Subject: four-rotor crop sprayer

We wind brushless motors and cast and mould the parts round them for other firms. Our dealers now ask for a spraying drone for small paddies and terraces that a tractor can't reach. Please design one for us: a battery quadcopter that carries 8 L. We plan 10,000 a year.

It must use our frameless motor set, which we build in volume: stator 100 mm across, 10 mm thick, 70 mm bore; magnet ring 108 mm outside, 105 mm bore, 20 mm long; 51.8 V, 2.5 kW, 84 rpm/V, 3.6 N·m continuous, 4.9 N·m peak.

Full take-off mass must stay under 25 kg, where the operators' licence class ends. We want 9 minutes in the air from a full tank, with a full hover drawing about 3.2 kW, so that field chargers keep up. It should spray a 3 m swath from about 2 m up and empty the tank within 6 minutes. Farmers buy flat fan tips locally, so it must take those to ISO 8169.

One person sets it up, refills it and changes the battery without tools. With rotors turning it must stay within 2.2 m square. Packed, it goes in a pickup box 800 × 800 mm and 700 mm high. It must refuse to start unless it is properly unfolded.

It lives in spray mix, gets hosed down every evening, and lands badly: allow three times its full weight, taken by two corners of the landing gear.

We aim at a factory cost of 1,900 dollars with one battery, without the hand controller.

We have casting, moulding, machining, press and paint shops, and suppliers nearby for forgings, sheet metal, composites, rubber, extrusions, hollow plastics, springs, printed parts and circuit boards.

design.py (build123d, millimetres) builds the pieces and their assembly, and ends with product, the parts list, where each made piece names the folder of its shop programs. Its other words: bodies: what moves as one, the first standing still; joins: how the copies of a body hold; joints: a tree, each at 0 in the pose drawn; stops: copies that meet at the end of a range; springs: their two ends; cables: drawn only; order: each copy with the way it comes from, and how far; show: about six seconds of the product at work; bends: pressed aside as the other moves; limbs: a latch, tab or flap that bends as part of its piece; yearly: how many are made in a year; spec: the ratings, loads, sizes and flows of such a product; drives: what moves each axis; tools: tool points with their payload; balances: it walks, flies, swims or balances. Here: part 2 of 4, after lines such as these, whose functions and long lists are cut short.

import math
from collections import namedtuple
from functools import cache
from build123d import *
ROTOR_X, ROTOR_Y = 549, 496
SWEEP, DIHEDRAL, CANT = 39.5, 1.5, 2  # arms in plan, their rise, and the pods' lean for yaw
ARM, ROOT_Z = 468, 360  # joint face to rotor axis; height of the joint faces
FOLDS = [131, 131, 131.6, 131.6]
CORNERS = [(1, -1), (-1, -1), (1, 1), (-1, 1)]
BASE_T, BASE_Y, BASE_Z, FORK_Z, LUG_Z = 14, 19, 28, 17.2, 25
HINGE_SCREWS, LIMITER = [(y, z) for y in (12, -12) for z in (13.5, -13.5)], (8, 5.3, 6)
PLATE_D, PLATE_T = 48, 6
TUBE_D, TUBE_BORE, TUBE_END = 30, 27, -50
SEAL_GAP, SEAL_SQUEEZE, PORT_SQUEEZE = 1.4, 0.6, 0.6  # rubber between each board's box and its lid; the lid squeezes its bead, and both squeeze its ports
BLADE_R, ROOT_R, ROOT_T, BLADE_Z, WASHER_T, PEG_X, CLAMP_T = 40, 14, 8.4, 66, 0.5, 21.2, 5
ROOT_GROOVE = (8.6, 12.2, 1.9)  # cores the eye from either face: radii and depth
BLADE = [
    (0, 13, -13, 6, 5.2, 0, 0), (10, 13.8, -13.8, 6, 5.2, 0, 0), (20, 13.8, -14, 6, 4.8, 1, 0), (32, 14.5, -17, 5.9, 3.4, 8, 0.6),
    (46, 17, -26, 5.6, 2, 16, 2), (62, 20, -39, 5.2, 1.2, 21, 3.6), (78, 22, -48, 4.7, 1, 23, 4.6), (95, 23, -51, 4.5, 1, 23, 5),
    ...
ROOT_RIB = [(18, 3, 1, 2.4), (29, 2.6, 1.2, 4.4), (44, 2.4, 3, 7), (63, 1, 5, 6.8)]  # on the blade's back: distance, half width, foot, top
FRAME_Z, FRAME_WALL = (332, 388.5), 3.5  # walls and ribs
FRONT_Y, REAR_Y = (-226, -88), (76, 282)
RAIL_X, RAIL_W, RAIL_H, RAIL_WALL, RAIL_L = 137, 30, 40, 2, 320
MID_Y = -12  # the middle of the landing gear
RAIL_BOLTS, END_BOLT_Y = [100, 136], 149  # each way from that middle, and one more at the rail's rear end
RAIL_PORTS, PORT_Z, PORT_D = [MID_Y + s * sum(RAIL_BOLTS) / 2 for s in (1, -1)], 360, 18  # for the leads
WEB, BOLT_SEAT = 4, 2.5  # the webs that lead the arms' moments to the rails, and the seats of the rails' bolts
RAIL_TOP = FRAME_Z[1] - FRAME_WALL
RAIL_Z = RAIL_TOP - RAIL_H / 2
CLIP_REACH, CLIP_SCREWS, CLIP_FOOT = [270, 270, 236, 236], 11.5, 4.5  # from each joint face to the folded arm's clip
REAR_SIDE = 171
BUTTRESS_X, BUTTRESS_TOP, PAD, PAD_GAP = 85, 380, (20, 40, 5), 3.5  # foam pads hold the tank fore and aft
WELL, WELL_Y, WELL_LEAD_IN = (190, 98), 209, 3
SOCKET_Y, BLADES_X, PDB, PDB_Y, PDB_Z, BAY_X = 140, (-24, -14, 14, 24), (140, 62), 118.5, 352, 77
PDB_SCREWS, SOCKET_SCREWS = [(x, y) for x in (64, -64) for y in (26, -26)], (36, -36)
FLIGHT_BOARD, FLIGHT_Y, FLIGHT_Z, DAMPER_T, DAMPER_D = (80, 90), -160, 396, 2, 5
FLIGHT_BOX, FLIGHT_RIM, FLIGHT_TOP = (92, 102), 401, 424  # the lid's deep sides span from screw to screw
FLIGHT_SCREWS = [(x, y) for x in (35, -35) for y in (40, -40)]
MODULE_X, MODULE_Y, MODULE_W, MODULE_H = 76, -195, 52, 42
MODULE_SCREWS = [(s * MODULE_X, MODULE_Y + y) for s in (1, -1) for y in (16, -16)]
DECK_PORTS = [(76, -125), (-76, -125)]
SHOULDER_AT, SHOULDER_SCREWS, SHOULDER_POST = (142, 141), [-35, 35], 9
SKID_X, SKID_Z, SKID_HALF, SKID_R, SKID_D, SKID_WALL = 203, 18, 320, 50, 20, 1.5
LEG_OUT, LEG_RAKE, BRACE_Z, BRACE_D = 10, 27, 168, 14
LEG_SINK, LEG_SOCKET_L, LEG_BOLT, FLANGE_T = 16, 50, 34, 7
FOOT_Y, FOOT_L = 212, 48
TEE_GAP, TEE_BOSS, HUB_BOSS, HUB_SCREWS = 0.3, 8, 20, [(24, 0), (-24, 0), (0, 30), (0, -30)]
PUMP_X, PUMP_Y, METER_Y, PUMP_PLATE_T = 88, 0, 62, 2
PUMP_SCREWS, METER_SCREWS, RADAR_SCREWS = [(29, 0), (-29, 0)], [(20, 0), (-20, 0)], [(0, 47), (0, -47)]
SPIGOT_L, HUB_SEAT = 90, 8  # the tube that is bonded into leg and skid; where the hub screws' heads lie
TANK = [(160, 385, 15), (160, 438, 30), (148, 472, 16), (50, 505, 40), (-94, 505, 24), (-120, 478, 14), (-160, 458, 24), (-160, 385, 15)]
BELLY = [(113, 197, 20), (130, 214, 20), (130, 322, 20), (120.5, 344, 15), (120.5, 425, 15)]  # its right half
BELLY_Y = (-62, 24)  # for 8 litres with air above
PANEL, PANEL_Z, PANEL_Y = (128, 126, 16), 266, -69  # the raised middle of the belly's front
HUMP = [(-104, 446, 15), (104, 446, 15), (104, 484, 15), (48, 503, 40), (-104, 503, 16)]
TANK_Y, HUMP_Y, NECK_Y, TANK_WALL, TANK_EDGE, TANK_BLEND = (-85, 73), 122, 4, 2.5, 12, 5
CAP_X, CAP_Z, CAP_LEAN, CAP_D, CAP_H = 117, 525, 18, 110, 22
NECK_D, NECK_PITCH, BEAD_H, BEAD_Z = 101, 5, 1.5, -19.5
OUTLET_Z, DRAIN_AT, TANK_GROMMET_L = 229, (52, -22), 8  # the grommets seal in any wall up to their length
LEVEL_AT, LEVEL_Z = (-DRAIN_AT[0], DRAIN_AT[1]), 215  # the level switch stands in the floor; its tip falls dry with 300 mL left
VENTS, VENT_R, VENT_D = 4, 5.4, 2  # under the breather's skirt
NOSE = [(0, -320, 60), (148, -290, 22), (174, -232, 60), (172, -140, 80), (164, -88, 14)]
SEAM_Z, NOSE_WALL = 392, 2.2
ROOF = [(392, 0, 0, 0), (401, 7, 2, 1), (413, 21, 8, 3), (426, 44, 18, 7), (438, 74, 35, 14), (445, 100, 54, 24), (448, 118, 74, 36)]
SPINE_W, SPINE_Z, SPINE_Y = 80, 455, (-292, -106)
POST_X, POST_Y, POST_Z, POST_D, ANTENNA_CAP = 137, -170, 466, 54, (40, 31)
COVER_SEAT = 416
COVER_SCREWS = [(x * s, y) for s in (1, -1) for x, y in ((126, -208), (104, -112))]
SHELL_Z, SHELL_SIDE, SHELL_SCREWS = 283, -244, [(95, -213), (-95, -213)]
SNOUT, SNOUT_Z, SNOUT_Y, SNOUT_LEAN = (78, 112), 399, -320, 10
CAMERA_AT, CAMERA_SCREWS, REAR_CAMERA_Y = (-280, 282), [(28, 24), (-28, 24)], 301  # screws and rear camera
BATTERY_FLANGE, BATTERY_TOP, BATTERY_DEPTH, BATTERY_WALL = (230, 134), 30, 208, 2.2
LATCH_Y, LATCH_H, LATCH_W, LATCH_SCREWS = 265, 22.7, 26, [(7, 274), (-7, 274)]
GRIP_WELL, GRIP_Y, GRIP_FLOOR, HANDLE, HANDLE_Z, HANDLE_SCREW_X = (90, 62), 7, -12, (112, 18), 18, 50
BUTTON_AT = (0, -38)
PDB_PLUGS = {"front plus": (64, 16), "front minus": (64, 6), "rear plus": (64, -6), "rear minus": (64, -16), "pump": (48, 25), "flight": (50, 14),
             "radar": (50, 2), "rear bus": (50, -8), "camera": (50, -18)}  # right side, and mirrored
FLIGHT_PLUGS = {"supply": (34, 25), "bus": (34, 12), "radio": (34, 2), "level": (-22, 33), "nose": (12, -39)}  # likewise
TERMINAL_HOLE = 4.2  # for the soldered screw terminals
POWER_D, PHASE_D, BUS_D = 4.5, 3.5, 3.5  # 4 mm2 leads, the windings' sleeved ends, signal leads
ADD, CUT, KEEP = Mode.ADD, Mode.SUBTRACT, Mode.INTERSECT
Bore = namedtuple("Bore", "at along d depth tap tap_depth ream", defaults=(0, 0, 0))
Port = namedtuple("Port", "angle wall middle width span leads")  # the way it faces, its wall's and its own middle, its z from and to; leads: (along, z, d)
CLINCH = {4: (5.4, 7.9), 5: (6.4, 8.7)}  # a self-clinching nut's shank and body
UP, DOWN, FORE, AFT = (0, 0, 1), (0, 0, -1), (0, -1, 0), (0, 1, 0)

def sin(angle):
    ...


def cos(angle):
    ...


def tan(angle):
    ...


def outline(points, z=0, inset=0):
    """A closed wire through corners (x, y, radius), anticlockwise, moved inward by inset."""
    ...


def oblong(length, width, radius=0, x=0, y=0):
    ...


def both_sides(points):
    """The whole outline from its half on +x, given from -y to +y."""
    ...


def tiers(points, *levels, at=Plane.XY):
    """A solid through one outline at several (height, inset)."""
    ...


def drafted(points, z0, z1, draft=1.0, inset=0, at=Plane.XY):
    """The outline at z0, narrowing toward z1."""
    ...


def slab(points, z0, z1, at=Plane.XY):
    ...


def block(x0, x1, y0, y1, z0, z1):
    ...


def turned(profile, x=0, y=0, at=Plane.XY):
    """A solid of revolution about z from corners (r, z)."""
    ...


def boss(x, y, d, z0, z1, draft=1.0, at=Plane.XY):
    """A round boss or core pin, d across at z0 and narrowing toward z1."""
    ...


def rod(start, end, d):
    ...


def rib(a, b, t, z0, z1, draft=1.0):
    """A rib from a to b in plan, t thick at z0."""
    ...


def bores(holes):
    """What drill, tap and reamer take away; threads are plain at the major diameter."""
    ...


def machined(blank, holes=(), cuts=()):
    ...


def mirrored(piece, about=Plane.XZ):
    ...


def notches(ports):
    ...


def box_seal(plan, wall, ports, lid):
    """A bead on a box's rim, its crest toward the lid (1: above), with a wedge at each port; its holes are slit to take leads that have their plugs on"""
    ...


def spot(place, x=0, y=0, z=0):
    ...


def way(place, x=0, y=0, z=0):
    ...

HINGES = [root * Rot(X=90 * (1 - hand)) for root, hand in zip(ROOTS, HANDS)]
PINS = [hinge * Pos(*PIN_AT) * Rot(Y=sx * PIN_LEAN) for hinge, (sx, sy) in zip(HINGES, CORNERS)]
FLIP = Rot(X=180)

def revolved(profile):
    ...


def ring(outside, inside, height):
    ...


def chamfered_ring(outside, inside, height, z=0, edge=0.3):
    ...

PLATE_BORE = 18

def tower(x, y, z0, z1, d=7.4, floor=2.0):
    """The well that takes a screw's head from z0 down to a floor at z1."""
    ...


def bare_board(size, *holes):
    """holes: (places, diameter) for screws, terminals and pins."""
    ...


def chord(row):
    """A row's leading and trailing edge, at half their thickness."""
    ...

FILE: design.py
def airfoil(row):
    lead, trail = chord(row)
    thick, edge = row[3:5]
    steps = [0, 0.06, 0.16, 0.32, 0.5, 0.7, 0.86, 1]
    swell = [0, 0.52, 0.85, 1, 0.9, 0.62, 0.31, 0]
    share = 0.5 if edge > 3 else 0.85
    top, bottom = ([lead + (trail - lead) * u + Vector(0, 0, s * (edge / 2 + part * (thick - edge) * f)) for u, f in zip(steps, swell)]
                   for s, part in ((1, share), (-1, 1 - share)))
    return Wire([Edge.make_spline(top, parameters=steps), Edge.make_line(top[-1], bottom[-1]), Edge.make_spline(bottom, parameters=steps).reversed(),
                 Edge.make_line(bottom[0], top[0])])


@cache
def make_blade_ccw():
    """Along x from its bolt; it runs toward +y."""
    h, (inner, outer, depth) = ROOT_T / 2, ROOT_GROOVE
    with BuildPart() as p:
        add(Solid.make_loft([airfoil(row) for row in BLADE]))
        add(Solid.make_loft([Wire.make_polygon([(x, -w, foot), (x, w, foot), (x, w * 0.55, top), (x, -w * 0.55, top)]) for x, w, foot, top in ROOT_RIB], ruled=True))
        add(turned([(0, -h), (ROOT_R - 0.1, -h), (ROOT_R, 0), (ROOT_R - 0.1, h), (0, h)]))
        add(turned([(0, -h), (5.15, -h), (5.1, 0), (5.15, h), (0, h)]), mode=CUT)
        add([turned([(inner - 0.1, s * h), (inner, s * (h - depth)), (outer, s * (h - depth)), (outer + 0.1, s * h)]) for s in (1, -1)], mode=CUT)
    return p.part


def make_blade_cw():
    return mirrored(make_blade_ccw())


# ---------------------------------------------------------------- Frame


def pad_point(t):
    """On the rim of a frame corner, t from the arm's axis toward the frame's end."""
    reach = ARM + BASE_T / cos(DIHEDRAL) - (ROOT_Z - FRAME_Z[0]) * tan(DIHEDRAL)
    return ROTOR_X - reach * cos(SWEEP) - t * sin(SWEEP), ROTOR_Y - reach * sin(SWEEP) + t * cos(SWEEP)


def pad_end(y):
    return pad_point((y - pad_point(0)[1]) / cos(SWEEP))


HORN = pad_point(-31)
FRONT_PLAN = both_sides([(pad_end(-FRONT_Y[0])[0], FRONT_Y[0], 12), (HORN[0], -HORN[1], 7), (159, -128, 14), (159, FRONT_Y[1], 7)])
REAR_PLAN = both_sides([(REAR_SIDE, REAR_Y[0], 7), (REAR_SIDE, 124, 14), (*HORN, 7), (*pad_end(REAR_Y[1]), 16)])
WELL_PLAN = oblong(*WELL, 9, 0, WELL_Y)
REAR_CAMERA_SCREWS = [(x, REAR_CAMERA_Y - y) for x, y in CAMERA_SCREWS]


def member_room(plan, wall=FRAME_WALL):
    return drafted(plan, FRAME_Z[0] - 1, FRAME_Z[1] - wall, DIHEDRAL, wall - tan(DIHEDRAL))


def rail_notches(y):
    return [drafted(oblong(RAIL_W + 1.5, 18, 0, s * RAIL_X, y), FRAME_Z[0] - 1, RAIL_TOP, 0.6) for s in (1, -1)]


def rail_bolts(end):
    return [(s * RAIL_X, MID_Y + end * y) for s in (1, -1) for y in RAIL_BOLTS]


def pad_holes(k):
    face = lambda y, z: tuple(spot(HINGES[k], -BASE_T, y, z))
    inward = tuple(way(HINGES[k], -1))
    return [Bore(face(0, 0), inward, PLATE_BORE, 5), *[Bore(face(y, z), inward, LIMITER[0], 5) for y, z in HINGE_SCREWS]]


def deck_holes(points, d):
    return [boss(x, y, d, RAIL_TOP - 0.5, FRAME_Z[1] + 0.5, 0) for x, y in points]


def hanging_boss(x, y, z, d=7.5):
    return boss(x, y, d + 2 * (RAIL_TOP - z) * tan(0.6), RAIL_TOP + 1, z, 0.6)


END_BOLTS = [(s * RAIL_X, END_BOLT_Y) for s in (1, -1)]
RAIL_BOTTOM, SEAT_TOP, CROSS_Y, CROSS_Z = RAIL_TOP - RAIL_H, FRAME_Z[1] + BOLT_SEAT, RAIL_L / 2 + WEB / 2 + 0.3, 366


def web(a, b, z=FRAME_Z[0]):
    return rib(a, b, WEB, RAIL_TOP + 1, z, 0.6)


def corner_webs(plan, sy, edge, *inner):
    """A socket round the rail's end, a cross web behind it under which the leads pass, and webs from the hinge's pad to the points inner"""
    x, y = pad_point(PLATE_D / 2 + 3.5)
    pad, beside, port = (x - 2.6 * cos(SWEEP), y - 2.6 * sin(SWEEP)), RAIL_W / 2 + WEB / 2 + 0.7, max(sy * y for y in RAIL_PORTS)
    runs = [((RAIL_X + beside, edge), (RAIL_X + beside, CROSS_Y), RAIL_BOTTOM + 1), ((RAIL_X - beside, port + 13), (RAIL_X - beside, CROSS_Y), RAIL_BOTTOM + 1),
            ((WELL[0] / 2 - 6, CROSS_Y - 0.1), (HORN[0] - 5.5, CROSS_Y - 0.1), CROSS_Z), *[(pad, point, FRAME_Z[0]) for point in inner]]
    return [web((sx * a[0], sy * a[1]), (sx * b[0], sy * b[1]), z) & member_room(plan, 1) for a, b, z in runs for sx in (1, -1)]


def bolt_seats(points):
    """Pads that bridge the rail from web to web."""
    return [drafted(oblong(35, 16.4, 5, x, y), FRAME_Z[1] - 1, SEAT_TOP, 5) for x, y in points]


def bolt_holes(points):
    return [boss(x, y, LIMITER[0] + 0.3, SEAT_TOP, RAIL_TOP, 0.5) for x, y in points]


def buttresses(wall, tank):
    """From a member's wall to the tank's belly; each ends in a seat for a foam pad."""
    s = math.copysign(1, wall - tank)
    seat = tank + s * PAD_GAP
    webs = [rib((x, wall + s * 2.5), (x, seat + s * 2), 4, FRAME_Z[0], BUTTRESS_TOP, 0.6) for x in (BUTTRESS_X, -BUTTRESS_X)]
    return webs + [drafted(oblong(PAD[0] + 3, 4, 1, x, seat + s * 1.75), FRAME_Z[0], BUTTRESS_TOP, 0.6) for x in (BUTTRESS_X, -BUTTRESS_X)]


FLIGHT_PLAN, FLIGHT_WALL = oblong(*FLIGHT_BOX, 6), 2.4
FLIGHT_SEAL = Pos(0, FLIGHT_Y, FLIGHT_RIM + SEAL_GAP / 2)
FLIGHT_LEADS = {"supply": 4, "bus": BUS_D, "radio": 3, "level": 3}
FLIGHT_PORTS = [Port(90 - 90 * s, (FLIGHT_BOX[0] - FLIGHT_WALL) / 2, s * 17.5, 40, (-5, 5),
                     [(s * FLIGHT_PLUGS[name][1], 0, d) for name, d in FLIGHT_LEADS.items() if s < 0 or name != "level"]) for s in (1, -1)]
FLIGHT_PORTS += [Port(-90, (FLIGHT_BOX[1] - FLIGHT_WALL) / 2, 0, 34, (-5, 5), [(s * FLIGHT_PLUGS["nose"][0], 0, 3) for s in (1, -1)])]
FLIGHT_EARS = [(x, s * (FLIGHT_BOX[1] / 2 + 4.5)) for x in (28, -28) for s in (1, -1)]


@cache
def front_member_moulding():
    """An upturned tray between the front arms; the flight board's box and the radio modules stand on it."""
    deck, corner = Plane((0, FLIGHT_Y, 0)), WELL[0] / 2 + 1
    with BuildPart() as p:
        add(drafted(FRONT_PLAN, *FRAME_Z, DIHEDRAL))
        add([member_room(FRONT_PLAN), *rail_notches(FRONT_Y[1] - 4)], mode=CUT)
        add([rib((x, -222), (x, -92), 2.6, RAIL_TOP + 1, RAIL_TOP - 11) for x in (-50, 0, 50)])
        add([*corner_webs(FRONT_PLAN, -1, 127, (0, 2.5 - FRONT_Y[1])), web((-corner - 3, -CROSS_Y), (corner + 3, -CROSS_Y), RAIL_BOTTOM), *buttresses(FRONT_Y[1], BELLY_Y[0])])
        add(bolt_seats(rail_bolts(-1)))
        for x, y in SHELL_SCREWS:
            add([hanging_boss(x, y, FRAME_Z[0]), rib((x, y), (x, FRONT_Y[0] + 2.4), 2.6, RAIL_TOP + 1, FRAME_Z[0] + 4, 0.5)])
            add([boss(x, y, 2.9, FRAME_Z[0], FRAME_Z[0] + 16, 0.5), boss(x, y, 5, FRAME_Z[1], FRAME_Z[0] + 18, 0.6)], mode=CUT)
        for x, y in COVER_SCREWS:
            add(boss(x, y, 13.4, FRAME_Z[1] - 1, COVER_SEAT))
            add(tower(x, y, RAIL_TOP, COVER_SEAT, 7.4, 2.5), mode=CUT)
        add(drafted(FLIGHT_PLAN, FLIGHT_RIM, FRAME_Z[1] - 1, -1, at=deck) - drafted(FLIGHT_PLAN, FLIGHT_RIM, FRAME_Z[1] - 1, 1, FLIGHT_WALL, deck))
        add([notch.moved(FLIGHT_SEAL) for notch in notches(FLIGHT_PORTS)], mode=CUT)
        add([rib((x, FLIGHT_Y + y * 0.9), (x, FLIGHT_Y + y), 2.4, FRAME_Z[1] - 1, FLIGHT_RIM - 0.5) for x, y in FLIGHT_EARS])
        for points, d, top in ((FLIGHT_SCREWS, 6.6, FLIGHT_Z - DAMPER_T), (FLIGHT_EARS, 6.8, FLIGHT_RIM + SEAL_GAP)):
            add([boss(x, y, d, FRAME_Z[1] - 1, top, at=deck) for x, y in points])
            add([boss(x, y, 2.4, top, max(top - 10, RAIL_TOP + 1), 0.5, deck) for x, y in points], mode=CUT)
        add([*bolt_holes(rail_bolts(-1)), *deck_holes(MODULE_SCREWS, 3.4), *deck_holes(DECK_PORTS, 28)], mode=CUT)
    return p.part


def make_front_member():
    return machined(front_member_moulding(), [*pad_holes(0), *pad_holes(1)])


SHOULDER_POINTS = [(s * SHOULDER_AT[0], SHOULDER_AT[1] + y) for s in (1, -1) for y in SHOULDER_SCREWS]
WELL_DRAFT = 0.6


def well(inset=0.0):
    return drafted(WELL_PLAN, FRAME_Z[1] + 1, FRAME_Z[0], WELL_DRAFT, inset)


BAY_Y = (REAR_Y[0] + 0.4, WELL_Y - WELL[1] / 2 + 0.2)
BAY_PLAN, BAY_WALL = [(-BAY_X, BAY_Y[0], 1), (BAY_X, BAY_Y[0], 1), (BAY_X, BAY_Y[1], 1), (-BAY_X, BAY_Y[1], 1)], 2.6
BAY_SEAL = Pos(0, 0, FRAME_Z[0] - SEAL_GAP / 2)
BAY_SCREWS = [(x, y) for x in (54, 0, -54) for y in (BAY_Y[0] + 6.2, BAY_Y[1] - 6.2)]
PDB_AT = Pos(0, PDB_Y, PDB_Z) * FLIP
PDB_LEADS = {name: (14, POWER_D) for name in PDB_PLUGS if name.endswith(("plus", "minus"))} | {"pump": (7, 4), "flight": (7, 4), "radar": (7, 3),
             "rear bus": (7, BUS_D), "camera": (7, 3)}  # height over the seal, diameter
BAY_PORTS = [Port(90 - 90 * s, BAY_X - BAY_WALL / 2, s * (PDB_Y - 3), 54, (-2, 19),
                  [(s * (PDB_Y - PDB_PLUGS[name][1]), *rest) for name, rest in PDB_LEADS.items() if s > 0 or name != "camera"]) for s in (1, -1)]
PLUG_NECK = oblong(59, 13, 3)


def well_mouth():
    return drafted(WELL_PLAN, FRAME_Z[1], FRAME_Z[1] - WELL_LEAD_IN - 1, 40, -WELL_LEAD_IN)


@cache
def rear_member_moulding():
    """An upturned tray between the rear arms, with the battery's well and the distribution board's bay."""
    half, ends = WELL[0] / 2 + 1, [WELL_Y + s * (WELL[1] / 2 - 3) for s in (-1, 1)]
    with BuildPart() as p:
        add(drafted(REAR_PLAN, *FRAME_Z, DIHEDRAL))
        add([member_room(REAR_PLAN), *rail_notches(REAR_Y[0] + 4)], mode=CUT)
        add(drafted(WELL_PLAN, RAIL_TOP + 1, FRAME_Z[0], WELL_DRAFT, -FRAME_WALL))
        add([*corner_webs(REAR_PLAN, 1, REAR_Y[0] + 2.4, *[(half - 3, y) for y in ends]), *buttresses(REAR_Y[0], BELLY_Y[1])])
        add([web((s * (BAY_X - BAY_WALL / 2), REAR_Y[0] + 2.4), (s * (BAY_X - BAY_WALL / 2), BAY_Y[1])) for s in (1, -1)])
        add([notch.moved(BAY_SEAL) for notch in notches(BAY_PORTS)], mode=CUT)
        add([rib((s * (REAR_SIDE - 2.4), h.at[1]), (s * (RAIL_X + RAIL_W / 2 + 3), h.at[1]), 5.8, RAIL_TOP + 1, h.at[2] - 4, 0.6) for s in (1, -1)
             for h in clip_pilots(0)])
        add([*bolt_seats(rail_bolts(1) + END_BOLTS), *[boss(x, y, 6.8, FRAME_Z[1] - 1, FRAME_Z[1] + SHOULDER_POST) for x, y in SHOULDER_POINTS]])
        add([hanging_boss(x, PDB_Y + y, PDB_Z, 6.6) for x, y in PDB_SCREWS])
        add([hanging_boss(x, y, RAIL_TOP - 7, 6.6) for x, y in LATCH_SCREWS])
        add([hanging_boss(x, y, FRAME_Z[0], 6.6) for x, y in REAR_CAMERA_SCREWS])
        add([drafted(oblong(7.6, 8.4, 1.5, x, y + math.copysign(0.4, y - PDB_Y)), RAIL_TOP + 1, FRAME_Z[0], 0.6) for x, y in BAY_SCREWS])
        add([well(), well_mouth(), drafted(PLUG_NECK, RAIL_TOP, FRAME_Z[1], 1, -0.4, Plane((0, SOCKET_Y, 0))), *bolt_holes(rail_bolts(1) + END_BOLTS)], mode=CUT)
        add([boss(x, PDB_Y + y, 2.4, PDB_Z, PDB_Z + 14, 0.5) for x, y in PDB_SCREWS], mode=CUT)
        add([turned([(0, -4), (1.65, -4), (1.7, -1.76), (3.46, 0), (0, 0)], x, SOCKET_Y, Plane.XY.offset(FRAME_Z[1])) for x in SOCKET_SCREWS], mode=CUT)
        add([boss(x, y, 2.4, FRAME_Z[1], RAIL_TOP - 5.5, 0.5) for x, y in LATCH_SCREWS], mode=CUT)
        add([boss(x, y, 2.4, FRAME_Z[1] + SHOULDER_POST, FRAME_Z[1], 0.5) for x, y in SHOULDER_POINTS], mode=CUT)
        for x, y in REAR_CAMERA_SCREWS + BAY_SCREWS:
            add([boss(x, y, 2.4, FRAME_Z[0], FRAME_Z[0] + 14, 0.5), boss(x, y - 0.2, 4.4, FRAME_Z[1], FRAME_Z[0] + 16, 0.6)], mode=CUT)
    return p.part


def make_rear_member():
    return machined(rear_member_moulding(), [*pad_holes(2), *pad_holes(3), *clip_pilots(0), *clip_pilots(1)])


def folded(k):
    return PINS[k] * Rot(Z=FOLDS[k]) * PINS[k].inverse() * HINGES[k]


CLIP_C = [(71.3, 78)] * 2 + [(87.9, 80)] * 2  # the folded tube's middle, from each clip's foot, so that the pods clear the legs
CLIP_W, CLIP_MOUTH, JAW = 14, -7, 15.6  # width, the way the tube comes in, half the mouth


def clip_place(k):
    """Square to the folded tube: a front arm's on the rear member's side, a rear arm's on the rail's."""
    (sx, sy), centre, along = CORNERS[k], spot(folded(k), CLIP_REACH[k]), way(folded(k), 1)
    side = Plane((sx * REAR_SIDE, 0, FRAME_Z[0]), z_dir=(sx, 0, tan(DIHEDRAL))) if sy < 0 else Plane((sx * (RAIL_X + RAIL_W / 2), 0, 0), z_dir=(sx, 0, 0))
    out, rise = side.z_dir, side.z_dir.cross(along).normalized()
    rise *= math.copysign(1, rise.Z) * -sy
    return Plane(centre.project_to_plane(side) - rise * CLIP_C[k][1], x_dir=out, z_dir=out.cross(rise)).location


CLIPS = [clip_place(k) for k in range(4)]
MOUTHS = [Pos(*centre) * Rot(Z=CLIP_MOUTH) for centre in CLIP_C]


def clip_pilots(k):
    return [Bore(tuple(spot(CLIPS[k], 0, 0, s * CLIP_SCREWS)), tuple(way(CLIPS[k], -1)), 2.4, 12) for s in (1, -1)]


def clip_holes():
    return [boss(0, s * CLIP_SCREWS, 3.4, -0.5, CLIP_FOOT + 0.5, 1, Plane.YZ) for s in (1, -1)]


@cache
def stow_clip(k):
    """A ribbed strut with a mouth for a folded arm, which two rubber bumpers keep in."""
    h, top = CLIP_W / 2, lambda x, y, r: (*tuple(spot(MOUTHS[k], x, y))[:2], r)
    head = [top(-6, -JAW - 3.6, 5), top(17, -JAW - 3.6, 2), top(17, -JAW, 1), top(-4, -JAW, 0.5), top(-4, JAW, 0.5), top(17, JAW, 1), top(17, JAW + 3.6, 2),
            top(-8, JAW + 3.6, 18), top(-18.6, 8, 18), top(-27, -12, 24)]
    shape = [(2, -11), (18, -7, 16), *head, (15, 11, 8), (2, 11)]
    lower, upper = (Vector(18, -7), Vector(head[0][:2])), (Vector(15, 11), Vector(head[-1][:2]))
    on = lambda edge, t: (*tuple(edge[0] + (edge[1] - edge[0]) * t)[:2], 3.6)
    pockets = [[on(lower, a), on(lower, b), on(upper, d), on(upper, c)] for a, b, c, d in ((-0.02, 0.36, -0.03, 0.35), (0.32, 0.68, 0.31, 0.69))]
    pockets += [[on(lower, 0.64), on(lower, 1), top(0, 0, 3.6), top(-19.4, 6, 3.6), on(upper, 1), on(upper, 0.65)],
                [(2, -11, 3.6), on(lower, 0.035), on(upper, 0.02), (2, 11, 3.6)]]
    sole = [(0, -CLIP_SCREWS - 4), (CLIP_FOOT, -CLIP_SCREWS - 3.9), (CLIP_FOOT, CLIP_SCREWS + 3.9), (0, CLIP_SCREWS + 4)]
    with BuildPart() as p:
        add(tiers(shape, (-h, 0.2), (0, 0), (h, 0.2)))
        add(slab(sole, -11, 11, Plane.XZ) & tiers(oblong(20, 22, 0, CLIP_FOOT - 9.9), (-16, 0.3), (0, 0), (16, 0.3)))
        add([drafted(pocket, s * h, s * 1.4, 1.5, 2.6) - boss(*CLIP_C[k], TUBE_D + 7, 0, s * (h + 1), 1.5) for pocket in pockets for s in (1, -1)], mode=CUT)
        add(turned([(0, -h), (TUBE_D / 2 + 0.5, -h), (TUBE_D / 2 + 0.1, 0), (TUBE_D / 2 + 0.5, h), (0, h)], *CLIP_C[k]), mode=CUT)
        add(clip_holes(), mode=CUT)
    return p.part


def make_upper_stow_clip():
    return stow_clip(0)


def make_lower_stow_clip():
    return stow_clip(2)


def rail_holes():
    """Bolt holes, wide on top for the crush sleeves, the end bolt's clinch nut, the leads' ports and the clip's pilots; the rail's +x side is outward."""
    middle = Vector(RAIL_X, 0, RAIL_Z)
    bolts = [Bore((0, MID_Y + s * y, RAIL_H / 2), DOWN, d, depth) for s in (1, -1) for y in RAIL_BOLTS for d, depth in ((5.5, RAIL_H + 3), (8.2, 4))]
    ports = [Bore((-RAIL_W / 2, y, PORT_Z - RAIL_Z), (1, 0, 0), PORT_D, 4) for y in RAIL_PORTS]
    pilots = [h._replace(at=tuple(Vector(h.at) - middle), d=2.3, depth=4) for h in clip_pilots(2)]
    return [*bolts, Bore((0, END_BOLT_Y, RAIL_H / 2), DOWN, CLINCH[5][0], 4), *ports, *pilots]


def left_rail_holes():
    return [h._replace(at=(-h.at[0], *h.at[1:]), along=(-h.along[0], *h.along[1:])) for h in rail_holes()]


@cache
def make_right_rail():
    with BuildPart() as p:
        with BuildSketch(Plane.XZ):
            RectangleRounded(RAIL_W, RAIL_H, 2.5)
            RectangleRounded(RAIL_W - 2 * RAIL_WALL, RAIL_H - 2 * RAIL_WALL, 0.5, mode=CUT)
        extrude(amount=RAIL_L / 2, both=True)
        add(bores(rail_holes()), mode=CUT)
    return p.part


def make_left_rail():
    return mirrored(make_right_rail(), Plane.YZ)


def shoulder_body(inset=0.0):
    return tiers(oblong(52, 128, 9), (-bool(inset), inset), (13 - inset / 2, inset + 1), (19 - inset, inset + 6))


def make_shoulder_cover():
    """Ribbed cover over the rail's bolts, beside the battery."""
    with BuildPart() as p:
        add(shoulder_body())
        add([drafted(oblong(2.2, 104, 1, x), 18, 21, 5) for x in (-15, -8, 8, 15)])
        add(shoulder_body(2), mode=CUT)
        add([boss(0, y, 10.4, 18, SHOULDER_POST) for y in SHOULDER_SCREWS])
        add([tower(0, y, 19, SHOULDER_POST, 6.2) for y in SHOULDER_SCREWS], mode=CUT)
    return p.part


BAY_COVER_Z = -9


def bay_cover_room(inset=BAY_WALL):
    return drafted(BAY_PLAN, 0, BAY_COVER_Z + inset * 0.85, 2, inset)


def make_board_cover():
    """Closes the distribution board's bay from below; z = 0 is the middle of the seal."""
    with BuildPart() as p:
        add(drafted(BAY_PLAN, -SEAL_GAP / 2, BAY_COVER_Z, 2))
        add([bay_cover_room(), *notches(BAY_PORTS)], mode=CUT)
        for x, y in BAY_SCREWS:
            add([boss(x, y, 10, BAY_COVER_Z + 1, -SEAL_GAP / 2 - 0.4, 1.5), boss(x, y, 6.8, -2, SEAL_GAP / 2, 1.5)])
        add([tower(x, y, BAY_COVER_Z, SEAL_GAP / 2, 6, 4) for x, y in BAY_SCREWS], mode=CUT)
    return p.part


def make_bay_seal():
    return box_seal(BAY_PLAN, BAY_WALL, BAY_PORTS, -1)


PLUG_FLANGE, PLUG_GASKET_T, PLUG_GASKET_HOLE = oblong(86, 19, 5), 2, 7


def make_plug_gasket():
    """Between the deck and the battery plug's flange, round its neck and both screws."""
    with BuildPart() as p:
        add(slab(PLUG_FLANGE, 0, PLUG_GASKET_T))
        add([slab(PLUG_NECK, -1, 3), *[rod((x, 0, -1), (x, 0, 3), PLUG_GASKET_HOLE) for x in SOCKET_SCREWS]], mode=CUT)
    return p.part


PLUG_PINS, SIGNAL_X = [(x + u, v) for x in BLADES_X for u in (-2.5, 2.5) for v in (-2.8, 2.8)], (-4.5, -1.5, 1.5, 4.5)
PDB_TERMINALS = [(s * x, y) for name, (x, y) in PDB_PLUGS.items() if name.endswith(("plus", "minus")) for s in (1, -1)]
FUSES, FUSE_PINS = [(s * 22, y) for y in (24, 12) for s in (1, -1)], [(u, v) for u in (-17, 17) for v in (-2.5, 2.5)]  # one fuse for each arm


def make_distribution_board():
    """Hangs with its parts down, where a hand reaches them; the battery plug stands on its back."""
    return bare_board(PDB, (PDB_SCREWS, 3.2), ([(x, PDB_Y - SOCKET_Y + y) for x, y in PLUG_PINS], 2.8), (PDB_TERMINALS, TERMINAL_HOLE),
                      ([(x + u, y + v) for x, y in FUSES for u, v in FUSE_PINS], 2))


FLIGHT_LID_Z = FLIGHT_TOP - FLIGHT_RIM - SEAL_GAP / 2


def flight_lid_room(inset=FLIGHT_WALL):
    return drafted(FLIGHT_PLAN, 0, FLIGHT_LID_Z - inset * 0.85, 2, inset)


def make_flight_lid():
    """z = 0 is the middle of the seal; the barometer breathes through a membrane over its one hole."""
    rim = SEAL_GAP / 2
    with BuildPart() as p:
        add(drafted(FLIGHT_PLAN, rim, FLIGHT_LID_Z, 2))
        add([drafted(oblong(9, 11, 4, x, y - math.copysign(1.5, y)), rim, rim + 3, 2) for x, y in FLIGHT_EARS])
        add([flight_lid_room(), *notches(FLIGHT_PORTS), boss(0, 0, 4, FLIGHT_LID_Z - 3, FLIGHT_LID_Z + 1)], mode=CUT)
        add([boss(x, y, 3.3, 0, rim + 4) for x, y in FLIGHT_EARS], mode=CUT)
    return p.part


def make_flight_seal():
    return box_seal(FLIGHT_PLAN, FLIGHT_WALL, FLIGHT_PORTS, 1)


def make_flight_board():
    return bare_board(FLIGHT_BOARD, (FLIGHT_SCREWS, DAMPER_D))


# ---------------------------------------------------------------- Landing gear

def leg_way(sx=1, sy=-1):
    """Down along a leg."""
    return Vector(sx * tan(LEG_OUT), sy * tan(LEG_RAKE), -1).normalized()


def leg_point(z, sx=1, sy=-1):
    down = leg_way(sx, sy)
    return Vector(sx * SKID_X, MID_Y + sy * SKID_HALF, SKID_Z) + down * ((z - SKID_Z) / down.Z)


HUB_AT = Vector(0, MID_Y, BRACE_Z)


def leg_top(sx, sy):
    down = leg_way(sx, sy)
    return Plane(leg_point(RAIL_BOTTOM, sx, sy), x_dir=down.cross(Vector(0, sy, 0)), z_dir=-down).location


LEG_TOPS = [leg_top(*c) for c in CORNERS]
FLANGE_PLAN = [(124, -160, 8), (133, -189, 14), (165, -189, 14), (165, -158, 14), (150, -140, 20), (150, -102, 9), (124, -102, 9)]
LEG_FRAME = LEG_TOPS[0].inverse()
LEG_HOLES = [Bore((0, 0, -LEG_SOCKET_L), UP, SKID_D, LEG_SOCKET_L - LEG_SINK), Bore((0, 14, -LEG_BOLT), (0, -1, 0), 4.2, 30),
             *[Bore(tuple(spot(LEG_FRAME, x, y, RAIL_BOTTOM)), tuple(way(LEG_FRAME, z=-1)), 5.5, 9) for x, y in rail_bolts(-1)[:2]]]


@cache
def leg_socket_casting():
    """A flange under the rail and a socket for the leg; z runs up along the leg."""
    drop = leg_way() * (FLANGE_T / -leg_way().Z)
    with BuildPart() as p:
        add(Solid.make_loft([outline(FLANGE_PLAN, RAIL_BOTTOM), Pos(drop) * outline(FLANGE_PLAN, RAIL_BOTTOM, 0.4)], ruled=True).moved(LEG_FRAME))
        add(boss(0, 0, 28.4, 9, -LEG_SOCKET_L, 1) & block(0, 300, -300, 0, 200, RAIL_BOTTOM - 2).moved(LEG_FRAME))
        add(turned([(0, -LEG_SOCKET_L), (9.7, -LEG_SOCKET_L), (8.8, -LEG_SINK - 1), (7, -LEG_SINK + 0.2), (6.2, 10), (0, 10)]), mode=CUT)
    return p.part


@cache
def make_leg_socket_a():
    return machined(leg_socket_casting(), LEG_HOLES)


def make_leg_socket_b():
    return mirrored(make_leg_socket_a(), Plane.YZ)


LEG_L = (leg_point(RAIL_BOTTOM) - leg_point(BRACE_Z)).length


def make_leg():
    with BuildPart() as p:
        add(rod((0, 0, -LEG_SINK), (0, 0, -LEG_L), SKID_D - 0.06))
        add([rod((0, 0, 0), (0, 0, -LEG_L), 17), rod((0, -15, -LEG_BOLT), (0, 15, -LEG_BOLT), 4.2)], mode=CUT)
    return p.part


def make_leg_spigot():
    """Bonded into leg and skid, which butt on each other; it carries the bending across their joint."""
    return chamfered_ring(16.9, 13, SPIGOT_L, -SPIGOT_L / 2, 0.6)


SKID_AT = Vector(SKID_X, MID_Y, SKID_Z)
SKID_PATH = [leg_point(BRACE_Z) - SKID_AT, Vector(0, -SKID_HALF, 0), Vector(0, SKID_HALF, 0), leg_point(BRACE_Z, 1, 1) - SKID_AT]


def make_skid():
    with BuildPart() as p:
        with BuildLine() as path:
            FilletPolyline(*SKID_PATH, radius=SKID_R)
        with BuildSketch(Plane(SKID_PATH[0], z_dir=leg_way())):
            Circle(SKID_D / 2)
            Circle(SKID_D / 2 - SKID_WALL, mode=CUT)
        sweep(path=path.line)
    return p.part


def tee_place(sx, sy):
    """x down along the leg, the brace toward +y."""
    at, down = leg_point(BRACE_Z, sx, sy), leg_way(sx, sy)
    return Plane(at, x_dir=down, z_dir=down.cross(HUB_AT - at)).location


TEES = [tee_place(*c) for c in CORNERS]
BRACE_REACH = (HUB_AT - leg_point(BRACE_Z)).length
TEE_ANGLE = leg_way().get_angle(HUB_AT - leg_point(BRACE_Z))
BRACE_ANGLE = math.degrees(math.atan2(MID_Y - leg_point(BRACE_Z).Y, leg_point(BRACE_Z).X))
BRACE_WAY = Vector(cos(TEE_ANGLE), sin(TEE_ANGLE), 0)
TEE_SCREWS = [(0, -14.6), *[((15.5 * cos(TEE_ANGLE) + s * 12) / sin(TEE_ANGLE), 15.5) for s in (1, -1)]]
BRACE_ENDS = (14.9, 13)  # short of the leg's axis and of the hub's middle
TEE_CORE = (-1, 12.6)  # a core pin thins the brace's stop

def brace_seat(along, start, end):
    """A groove that ends in a stop for the brace."""
    stop = Plane(along * start, z_dir=along + Vector(0, 0, -tan(1)))
    return rod((0, 0, 0), along * end, BRACE_D).split(stop)


def tee_half(holes):
    with BuildPart() as p:
        add([rod((-34, 0, 0), (34, 0, 0), SKID_D + 6), rod((0, 0, 0), BRACE_WAY * 46, BRACE_D + 5.6)])
        add([boss(x, y, 8, 0, TEE_BOSS, 1.5) for x, y in TEE_SCREWS])
        add(block(-60, 60, -60, 60, -20, TEE_GAP), mode=CUT)
        add([rod((-35, 0, 0), (35, 0, 0), SKID_D), brace_seat(BRACE_WAY, BRACE_ENDS[0], 47)], mode=CUT)
        add([*holes, boss(*TEE_CORE, 2.6, 0, 6, 1)], mode=CUT)
    return p.part


def make_tee_cap():
    return tee_half([turned([(0, 0), (1.7, 0), (1.62, TEE_BOSS), (2.9, TEE_BOSS), (3, 14), (0, 14)], x, y) for x, y in TEE_SCREWS])


def make_tee_body():
    return mirrored(tee_half([boss(x, y, 2.4, 0, TEE_BOSS + 4, 0.5) for x, y in TEE_SCREWS]), Plane.XY)


def make_brace():
    return ring(BRACE_D, 12, BRACE_REACH - sum(BRACE_ENDS))


def make_hub_half():
    """Two of these clamp the four braces; the bosses carry the pump plate above and the radar below."""
    ways = [Vector(cos(a), sin(a), 0) for a in (BRACE_ANGLE, -BRACE_ANGLE)]
    with BuildPart() as p:
        add([rod(along * -50, along * 50, BRACE_D + 6) for along in ways])
        add([boss(0, 0, 72, 0, 3.3, 2), drafted(oblong(14, 2 * RADAR_SCREWS[0][1] + 14, 6), 0, 3.2, 2)])
        add([*[boss(x, y, 12.6, 1, HUB_BOSS) for x, y in HUB_SCREWS], *[boss(x, y, 8.6, 1, HUB_BOSS) for x, y in RADAR_SCREWS]])
        add([rib((0, s * 35), (0, s * 44), 2.6, 1, HUB_BOSS - 4) for s in (1, -1)])
        add(block(-60, 60, -60, 60, -20, TEE_GAP), mode=CUT)
        add([boss(0, 0, 18, 0, 6, 3), *[brace_seat(along * s, BRACE_ENDS[1], 55) for along in ways for s in (1, -1)]], mode=CUT)
        add([core for x, y in HUB_SCREWS for core in (boss(x, y, 4.7, 0, HUB_SEAT, 0.6), boss(x, y, 7.9, HUB_BOSS, HUB_SEAT, 0.6))], mode=CUT)
        add([boss(x, y, 2.9, HUB_BOSS, 3, 0.5) for x, y in RADAR_SCREWS], mode=CUT)
    return p.part


FOOT_PLAN = [(-17, -SKID_Z, 3), (17, -SKID_Z, 3), (14, 6, 10), (6, 14.5, 6), (-6, 14.5, 6), (-14, 6, 10)]


def make_foot():
    """A sleeve with a flat sole."""
    with BuildPart() as p:
        add(slab(FOOT_PLAN, -FOOT_L / 2, FOOT_L / 2))
        Cylinder(SKID_D / 2, FOOT_L, mode=CUT)
    return p.part


PUMP_PLATE = both_sides([(100, -40, 8), (126, 0, 8), (126, 24, 8), (100, 50, 8), (32, 50, 6), (32, 84, 8)])
PUMP_POINTS = [(s * PUMP_X + x, PUMP_Y - MID_Y + y) for s in (1, -1) for x, y in PUMP_SCREWS]
METER_POINTS = [(x, METER_Y - MID_Y + y) for x, y in METER_SCREWS]
PLATE_WINDOWS, WINDOW_D = [(s * DRAIN_AT[0], DRAIN_AT[1] - MID_Y) for s in (1, -1)], 28
PUMP_PLATE_Z = BRACE_Z + HUB_BOSS


def make_pump_plate():
    with BuildPart() as p:
        add(slab(PUMP_PLATE, 0, PUMP_PLATE_T))
        for points, d in ((HUB_SCREWS + PUMP_POINTS, CLINCH[4][0]), (METER_POINTS, 4.5), (PLATE_WINDOWS, WINDOW_D)):
            with Locations([(x, y, PUMP_PLATE_T) for x, y in points]):
                Hole(d / 2)
    return p.part


# ---------------------------------------------------------------- Tank

CAP_PLACE = Pos(CAP_X, NECK_Y, CAP_Z) * Rot(Y=CAP_LEAN)  # the cap's top
FROM_NOSE = Plane.XZ.offset(-NECK_Y)  # z points to the nose
NECK_TOP, GASKET, GASKET_T = -5.5, (105, 90), 3


def tank_block(points, front, back, inset, draft=1):
    """Drafted both ways from the parting, with round edges at its ends."""
    levels = [(back + inset, inset - back * tan(draft)), (0, inset), (front - inset, inset + front * tan(draft))]
    solid = tiers(points, *(levels if draft else levels[::2]), at=FROM_NOSE)
    ends = solid.faces().filter_by(Axis.Y)
    return solid.fillet(TANK_EDGE - inset, [edge for face in ends for edge in face.edges()])


@cache
def tank_body(inset=0.0, top=NECK_TOP):
    r = NECK_D / 2 - inset
    neck = turned([(0, -90), (r - 14, -90), (r, -52), (r, top), (0, top)], at=Plane(CAP_PLACE))
    body = tank_block(TANK, NECK_Y - TANK_Y[0], NECK_Y - TANK_Y[1], inset)
    belly = tank_block(both_sides(BELLY), NECK_Y - BELLY_Y[0], NECK_Y - BELLY_Y[1], inset, draft=0)
    panel = tank_block(oblong(*PANEL, 0, PANEL_Z), NECK_Y - PANEL_Y, 20, inset, draft=0)
    for more, blend in ((belly, 2.5), (panel, 2.5), (tank_block(HUMP, 30, NECK_Y - HUMP_Y, inset), TANK_BLEND), (neck, TANK_BLEND)):
        both = body + more
        body = both.solid().fillet(blend + inset, new_edges(body, more, combined=both))
    return body


def helical(section, z, turns):
    """Whole turns of the neck's right-hand thread, from a section (r, z) about its start."""
    face = Face(Wire.make_polygon([(r, 0, z + rise) for r, rise in section]))
    turn = Solid.sweep(face, Edge.make_helix(NECK_PITCH, NECK_PITCH, NECK_D / 2, center=(0, 0, z)), is_frenet=True)
    return [turn.moved(Pos(0, 0, k * NECK_PITCH)) for k in range(turns)]


def neck_thread():
    r = NECK_D / 2
    return [turn.moved(CAP_PLACE * Rot(Z=90)) for turn in helical([(r - 0.3, -1.4), (r + BEAD_H, -0.8), (r + BEAD_H, 0.8), (r - 0.3, 1.4)], BEAD_Z, 2)]


TANK_HOLES = [Bore((0, PANEL_Y, OUTLET_Z), (0, 1, 0), 22, 8), Bore((*LEVEL_AT, BELLY[0][1]), UP, 16, 8), Bore((*DRAIN_AT, BELLY[0][1]), UP, 10, 8)]


def make_tank():
    """The rails lie in its waist."""
    with BuildPart() as p:
        add(tank_body())
        add(tank_body(TANK_WALL, 0), mode=CUT)
        add(bores(TANK_HOLES), mode=CUT)
        for turn in neck_thread():
            add(turn)
    return p.part


CAP_BORE, CAP_GROOVE, GROOVE_W, CAP_CEILING, CAP_RELIEF = NECK_D + 0.6, NECK_D + 2 * BEAD_H + 0.6, 3, -3, -8.5
GROOVE_Z = BEAD_Z - 1.25 * NECK_PITCH + 0.28


@cache
def cap_moulding():
    """Four fins to turn it by, the breather's seat with its air holes, and an eye for a tether, which lies flat in the parting"""
    r = CAP_D / 2
    with BuildPart() as p:
        add(turned([(0, 1), (30, 1), (31, 0), (r - 5, 0), (r - 0.6, -2.2), (r - 0.1, -10), (r + 4.6, -11), (r + 5, -13), (r + 5, -14), (r, -14),
                    (r - 0.2, -CAP_H), (0, -CAP_H)]))
        with PolarLocations(0, 4, 10):
            add(slab([(28, -1), (r - 2, -2), (r - 2, -12), (r + 4.4, -12), (r + 3, 5, 2), (r - 11, 6, 4), (30, 2)], -3, 3, Plane.XZ) & drafted(oblong(140, 3.6),
                    -13, 8, 1))
        add((drafted(oblong(14, 18, 3, r + 6), -14, -11, 2) - drafted(oblong(4, 12, 1.5, r + 8), -11, -14, 2)).rotate(Axis.Z, -60))
        add(turned([(0, CAP_CEILING), (CAP_BORE / 2, CAP_CEILING), (CAP_BORE / 2 + 0.18, -CAP_H), (0, -CAP_H)]), mode=CUT)
        add(boss(0, 0, 6, CAP_CEILING, 2), mode=CUT)
        with PolarLocations(VENT_R, VENTS):
            add(boss(0, 0, VENT_D, 2, CAP_CEILING, -1), mode=CUT)
    return p.part


def make_filler_cap():
    inner, outer, half = CAP_BORE / 2 - 1, CAP_GROOVE / 2, GROOVE_W / 2
    with BuildPart() as p:
        add(cap_moulding())
        for turn in helical([(inner, -half), (outer, -half), (outer, half), (inner, half)], GROOVE_Z, 4):  # a square groove, cut after moulding
            add(turn & block(-60, 60, -60, 60, -40, CAP_RELIEF + 1), mode=CUT)
        add(rod((0, 0, CAP_RELIEF), (0, 0, CAP_CEILING - 0.2), CAP_GROOVE + 0.6), mode=CUT)
    return p.part


def make_cap_gasket():
    """Its rim lies in the cap's relief groove."""
    return ring(*GASKET, GASKET_T)


# ---------------------------------------------------------------- Nose

def nose_plan(front, side, back):
    """The seam's outline, drawn in at the front, the sides and the back."""
    (_, y0, r0), (x1, y1, r1), (x2, y2, r2), (x3, y3, r3), (x4, y4, r4) = NOSE
    squeeze = (y4 - back - y1 - front * 0.86) / (y4 - y1)
    along = lambda y: y1 + front * 0.86 + (y - y1) * squeeze
    return both_sides([(0, y0 + front, r0), (x1 - side * 0.8, along(y1), r1 * squeeze), (x2 - side, along(y2), r2 * squeeze),
                       (x3 - side, along(y3), r3 * squeeze), (x4 - side, y4 - back, r4 * squeeze)])


def roof(wall=0.0):
    slopes = [0.35, 0.5, 0.7, 0.85, 0.95, 1, 1]
    rows = [(z - wall * s if z > SEAM_Z else z - bool(wall), *[v + wall * (1.05 - 0.6 * s) * (1.6 if i == 0 else 1.15) for i, v in enumerate(rest)])
            for (z, *rest), s in zip(ROOF, slopes)]
    return Solid.make_loft([outline(nose_plan(*rest), z) for z, *rest in rows])


def spine(wall=0.0):
    plan = [(-SPINE_W / 2, SPINE_Y[0], 3), (SPINE_W / 2, SPINE_Y[0], 3), (SPINE_W / 2 + 3, SPINE_Y[1], 8), (-SPINE_W / 2 - 3, SPINE_Y[1], 8)]
    return tiers(plan, (SEAM_Z - bool(wall), wall), (SPINE_Z - 9, wall + 1), (SPINE_Z - 3 - wall * 0.6, wall * 0.9 + 3.2), (SPINE_Z - wall, wall * 0.6 + 8))


def pedestals(wall=0.0):
    r = POST_D / 2 - wall
    return [turned([(0, SEAM_Z + 2), (r + 3.4, SEAM_Z + 2), (r, POST_Z - 4 - wall / 2), (r - 5 + wall / 2, POST_Z - wall), (0, POST_Z - wall)], s * POST_X,
                   POST_Y) for s in (1, -1)]


@cache
def cover_room(wall=NOSE_WALL):
    return roof(wall).fuse(spine(wall), *pedestals(wall)).clean()


def snout_room():
    """Cover and shell stop short of the snout."""
    return slab(oblong(SNOUT[0] + 0.6, SNOUT[1] + 40.6, 16.3, 0, SNOUT_Z + 20), -SPINE_Y[0], 360, Plane.XZ)


def sink_windows():
    return [drafted(oblong(MODULE_W + 3.4, MODULE_W + 3.4, 2, s * MODULE_X, MODULE_Y), 425, 452) for s in (1, -1)]


@cache
def make_nose_cover():
    with BuildPart() as p:
        add([roof(), spine(), *pedestals()])
        add([cover_room(), snout_room(), *sink_windows()], mode=CUT)
        for x, y in COVER_SCREWS:
            add(boss(x, y, 7.6, 450, COVER_SEAT, 0.6) & roof(1.1))
            add(boss(x, y, 2.9, COVER_SEAT, 450, 0.5) & roof(NOSE_WALL + 0.3), mode=CUT)
        add([turned([(15.6, POST_Z - 0.5), (17.9, POST_Z - 0.5), (17.7, POST_Z + 1.5), (15.8, POST_Z + 1.5)], s * POST_X, POST_Y) for s in (1, -1)])
        add([boss(s * POST_X, POST_Y, 12, POST_Z - 3, POST_Z + 1) for s in (1, -1)], mode=CUT)
    return p.part


def make_antenna_cap():
    d, h = ANTENNA_CAP
    return revolved([(0, h), (7, h), (7.4, h - 0.5), (8.6, h - 0.5), (9, h), (d / 2 - 3.5, h), (d / 2 - 1.6, h - 0.7), (d / 2 - 0.8, h - 2.5), (d / 2, 0), (d / 2 - 2, 0), (d / 2 - 2.8, h - 3),
                     (d / 2 - 4, h - 2), (0, h - 2)])


SINK_BASE, SINK_H, SINK_FINS = 11, 24, 16


def sink_section():
    w, pitch, fin = MODULE_W / 2, (MODULE_W - 1.2) / (SINK_FINS - 1), 0.6
    points = [(-w, 0), (w, 0)]
    for k in range(SINK_FINS):
        x = w - fin - k * pitch
        points += [(x + fin, 3)] * (k > 0) + [(x + fin, SINK_H - SINK_BASE + 3), (x - fin, SINK_H - SINK_BASE + 3)] + [(x - fin, 3)] * (k < SINK_FINS - 1)
    return points


def make_heat_sink():
    with BuildPart() as p:
        with BuildSketch(Plane.XZ):
            Polygon(*sink_section(), align=None)
        extrude(amount=MODULE_W / 2, both=True)
    return p.part


SHELL_ROWS = [(SEAM_Z, 0, 0), (343, 14, 2), (322, 22, 5), (SHELL_Z + 6, 43, 18), (SHELL_Z, 51, 26)]  # height, front and side inside the seam
CHIN = [(37, -287, 314), (150, -268, 327), (100, -244, SHELL_Z)]
CAMERA_POD = oblong(88, 52, 9, 0, CAMERA_AT[0] + 19)


def shell_plan(front, side):
    (_, y0, r0), (x1, y1, r1), (x2, y2, _), _, _ = NOSE
    return both_sides([(0, y0 + front, r0), (x1 - side * 0.8, y1 + front * 0.86, r1), (x2 - side, y2, 8), (122 - side * 0.6, -194 - side * 0.25, 12)])


def shell_body(wall=0.0):
    solid = Solid.make_loft([outline(shell_plan(front, side), z + wall * (0.4 if z < SEAM_Z else 0) + (0.6 * wall if z == SHELL_Z else 0), wall)
                             for z, front, side in SHELL_ROWS], ruled=True)
    for s in (1, -1):
        a, b, c = (Vector(s * x, y, z) for x, y, z in CHIN)
        inward = ((b - a).cross(c - a) * -s).normalized()
        inward *= math.copysign(1, inward.Z)
        solid = solid.split(Plane(a + inward * wall, z_dir=inward))
    pod = tiers(CAMERA_POD, (325 - wall, wall), (CAMERA_AT[1] - 2 + wall / 2, wall + 0.8), (CAMERA_AT[1] - 6.4 + wall, wall + 4))
    return solid + pod


def shell_cuts():
    return [snout_room(), block(-200, 200, SHELL_SIDE, -150, FRAME_Z[0] - 1, 400)]


def camera_window():
    return drafted(oblong(76, 43, 7, 0, CAMERA_AT[1] + 19.5), 345, -CAMERA_AT[0] - 5, 1, at=Plane.XZ)


@cache
def make_nose_shell():
    with BuildPart() as p:
        add(shell_body())
        add([shell_body(NOSE_WALL), *shell_cuts(), camera_window()], mode=CUT)
        add([boss(x, y, 13.4, SHELL_Z + 1, FRAME_Z[0]) for x, y in SHELL_SCREWS])
        add([tower(x, y, SHELL_Z, FRAME_Z[0]) for x, y in SHELL_SCREWS], mode=CUT)
        add([boss(x, CAMERA_AT[0] + y, 6.6, CAMERA_AT[1] - 5, CAMERA_AT[1] + 6) for x, y in CAMERA_SCREWS])
        add([boss(x, CAMERA_AT[0] + y, 2.4, CAMERA_AT[1] + 6, CAMERA_AT[1] - 3, 0.5) for x, y in CAMERA_SCREWS], mode=CUT)
    return p.part


SNOUT_FACE = Plane(Pos(0, SNOUT_Y, SNOUT_Z) * Rot(X=90 + SNOUT_LEAN))  # z points forward and a little down
SNOUT_PLAN = oblong(*SNOUT, 16, 0, SNOUT_Z)


def snout_body(wall=0.0):
    return drafted(SNOUT_PLAN, -SPINE_Y[0] - bool(wall), 340, 1, wall, Plane.XZ).split(SNOUT_FACE.offset(-wall), Keep.BOTTOM)


def snout_window():
    return drafted(oblong(63, 95, 10, 0, SNOUT_Z), 340, 300, 1, at=Plane.XZ)


def make_snout():
    with BuildPart() as p:
        add(snout_body())
        add([snout_body(NOSE_WALL), snout_window()], mode=CUT)
    return p.part


BEZEL, BEZEL_DEPTH = oblong(68, 102, 14), 7


def funnel(top, inset, width, height):
    return Solid.make_loft([outline(BEZEL, top, inset), outline(oblong(width, height, 7), -BEZEL_DEPTH)], ruled=True)


def make_bezel():
    """A funnel from the snout's face to the radar."""
    with BuildPart() as p:
        add([tiers(BEZEL, (1.4, 0.05), (0, 0)), funnel(0.2, 3, 53, 80)])
        add(funnel(1.4, 4.2, 48, 75), mode=CUT)
    return p.part


# ---------------------------------------------------------------- Battery

BATTERY_AT = Pos(0, WELL_Y, FRAME_Z[1])
CASE_PLAN, PACK_PLAN = oblong(WELL[0] - 1.4, WELL[1] - 1.4, 8.4), oblong(*BATTERY_FLANGE, 12, 0, -14)
PLUG_Y = SOCKET_Y - WELL_Y


CASE_FOOT, SOCKET_PLAN = 5, oblong(62, 15, 2)  # the foot's chamfer finds the well


def case_body(top, wall=0.0):
    taper = (BATTERY_DEPTH - CASE_FOOT + top) * tan(WELL_DRAFT) + wall
    return tiers(CASE_PLAN, (top, wall), (CASE_FOOT - BATTERY_DEPTH + wall * 0.4, taper), (wall - BATTERY_DEPTH, taper + CASE_FOOT - wall * 0.6))


def make_battery_case():
    """Hangs in the well by its flange, which carries the socket."""
    with BuildPart() as p:
        add([case_body(1), drafted(PACK_PLAN, 0, 2.5)])
        add(drafted(PACK_PLAN, 2, 4, 5, BATTERY_WALL + 0.15) - drafted(PACK_PLAN, 4, 2, 5, BATTERY_WALL + 1.5))
        add([case_body(3, BATTERY_WALL), drafted(SOCKET_PLAN, 2.5, -0.5, 1, -0.2, Plane((0, PLUG_Y, 0)))], mode=CUT)
    return p.part


LID_TOP = BATTERY_TOP - 2.5


def lid_body(wall=0.0):
    return tiers(PACK_PLAN, (-bool(wall), wall), (BATTERY_TOP - 9 - wall / 2, wall + 0.8), (LID_TOP - wall, wall + 7))


def grip_wells(wall=0.0):
    """The room for the fingers, and the recess for the handle's ends."""
    top = LID_TOP + 0.1 - wall / 2
    return [drafted(oblong(*GRIP_WELL, 8, 0, GRIP_Y), top, GRIP_FLOOR - wall, 2, -wall),
            drafted(oblong(HANDLE[0] + 1, HANDLE[1] + 1, 3.5, 0, GRIP_Y), top, HANDLE_Z - wall, 1, -wall)]


def make_battery_lid():
    """Ribbed, with a well that the handle bridges."""
    screws = [(s * HANDLE_SCREW_X, GRIP_Y) for s in (1, -1)]
    with BuildPart() as p:
        add([lid_body(), drafted(oblong(LATCH_W, 8, 1, 0, LATCH_Y - WELL_Y - 4.3), 0, LATCH_H - 2.7)])
        add([drafted(oblong(2.2, 106, 1, s * x, -14), BATTERY_TOP - 3, BATTERY_TOP, 5) for s in (1, -1) for x in range(58, 104, 9)])
        add(lid_body(BATTERY_WALL), mode=CUT)
        add([well & block(-99, 99, -99, 99, -99, LID_TOP - 1) for well in grip_wells(BATTERY_WALL)])
        add([boss(x, y, 8.4, HANDLE_Z - 1, HANDLE_Z - 15) for x, y in screws])
        add([*grip_wells(), boss(*BUTTON_AT, 12.3, LID_TOP - 3, LID_TOP + 1), *[boss(x, y, 2.9, HANDLE_Z, HANDLE_Z - 13, 0.5) for x, y in screws]], mode=CUT)
    return p.part


HANDLE_H = LID_TOP - HANDLE_Z


def handle_room(wall=2.6):
    return drafted(oblong(2 * HANDLE_SCREW_X - 8, HANDLE[1], 4), -1, HANDLE_H - wall, 1.5, wall)


def make_battery_handle():
    """A channel that the fingers hook under."""
    with BuildPart() as p:
        add(tiers(oblong(*HANDLE, 3), (0, 0), (HANDLE_H - 1.5, 0.2), (HANDLE_H, 1.5)))
        add(handle_room(), mode=CUT)
        add(rib((-HANDLE_SCREW_X + 5, 0), (HANDLE_SCREW_X - 5, 0), 2, HANDLE_H - 1, 0))
        add([tower(s * HANDLE_SCREW_X, 0, HANDLE_H, 0, 7.4, 3) for s in (1, -1)], mode=CUT)
    return p.part


LATCH_HOLES = [Bore((x, y - LATCH_Y, 3), DOWN, 3.2, 5) for x, y in LATCH_SCREWS]


def latch_moulding():
    """A leaf whose barb lies over the lug on the battery's lid; the thumb draws it back."""
    side = [(0, 0), (15, 0), (15, 3), (2, 3, 1.5), (2, LATCH_H + 4.6, 2), (4, LATCH_H + 9, 0.8), (2.1, LATCH_H + 9.8, 0.8), (0, LATCH_H + 6),
            (-2.2, LATCH_H + 1), (-2.2, LATCH_H), (0, LATCH_H)]
    return tiers(side, (-LATCH_W / 2, 0.14), (0, 0), (LATCH_W / 2, 0.14), at=Plane.YZ)


def make_battery_latch():
    return machined(latch_moulding(), LATCH_HOLES)


# ---------------------------------------------------------------- Bought parts

GROMMET_BRIM = 1.5


def hex_socket(across, top, depth):
    return slab([(across / 2 / cos(30) * cos(a), across / 2 / cos(30) * sin(a)) for a in range(0, 360, 60)], top - depth, top + 1)


def screw(d, length, head, key):
    """head: its outline above the bearing face."""
    with BuildPart() as p:
        add(turned([(0, -length), (d * 0.38, -length), (d / 2, d * 0.12 - length), *head, (0, head[-1][1])]))
        add(hex_socket(key, head[-1][1], d * 0.4), mode=CUT)
    return p.part


def cap_screw(d, length):
    r = {3: 2.75, 4: 3.5, 5: 4.25}[d]
    return screw(d, length, [(d / 2, 0), (r, 0), (r, d * 0.9), (r * 0.9, d)], {3: 2.5, 4: 3, 5: 4}[d])


def button_screw(d, length):
    r, h = d * 0.95, d * 0.55
    return screw(d, length, [(d / 2, 0), (r, 0), (r, h * 0.15), (r * 0.9, h * 0.4), (r * 0.41, h)], {4: 2.5, 5: 3}[d])


def countersunk_screw(d, length):
    return screw(d, length, [(d / 2, -d * 0.62), (d * 1.12, 0)], {3: 2, 6: 4}[d])


def tapping_screw(d, length):
    r = d * 0.95
    with BuildPart() as p:
        add(turned([(0, -length), (d * 0.1, -length), (d / 2, d * 0.8 - length), (d / 2, 0), (r, 0), (r, d * 0.48), (r * 0.66, d * 0.83), (0, d * 0.83)]))
        add([block(-a, a, -b, b, d * 0.4, d) for a, b in ((d / 2, 0.3), (0.3, d / 2))], mode=CUT)
    return p.part


def pan_screw(d, length):
    with BuildPart() as p:
        add(turned([(0, -length), (d * 0.38, -length), (d / 2, d * 0.12 - length), (d / 2, 0), (d * 0.93, 0), (d * 0.93, d * 0.36), (d * 0.53, d * 0.8), (0, d * 0.8)]))
        add([block(-a, a, -b, b, d * 0.35, d) for a, b in ((d / 2, 0.3), (0.3, d / 2))], mode=CUT)
    return p.part


def clinch_nut(d):
    shank, body = CLINCH[d]
    return revolved([(d / 2, 2), (body / 2, 2), (body / 2, 0), (shank / 2, 0), (shank / 2, -0.9), (d / 2, -0.9)])


def lock_nut(d):
    across, h, top = {4: (7, 3.2, 5), 5: (8, 4.7, 6.2), 6: (10, 5.2, 7)}[d]
    with BuildPart() as p:
        add([hex_socket(across, h - 1, h - 1), turned([(0, h), (across * 0.47, h), (across * 0.4, top), (0, top)])])
        add(rod((0, 0, -1), (0, 0, top + 1), d), mode=CUT)
    return p.part


def e_clip(groove, outside, t):
    with BuildPart() as p:
        add(ring(outside, groove, t))
        add(block(0, outside, -groove * 0.4, groove * 0.4, -1, 1), mode=CUT)
    return p.part


def dowel(d, length):
    return revolved([(0, 0), (d / 2 - 0.3, 0), (d / 2, 0.6), (d / 2, length - 0.6), (d / 2 - 0.3, length), (0, length)])
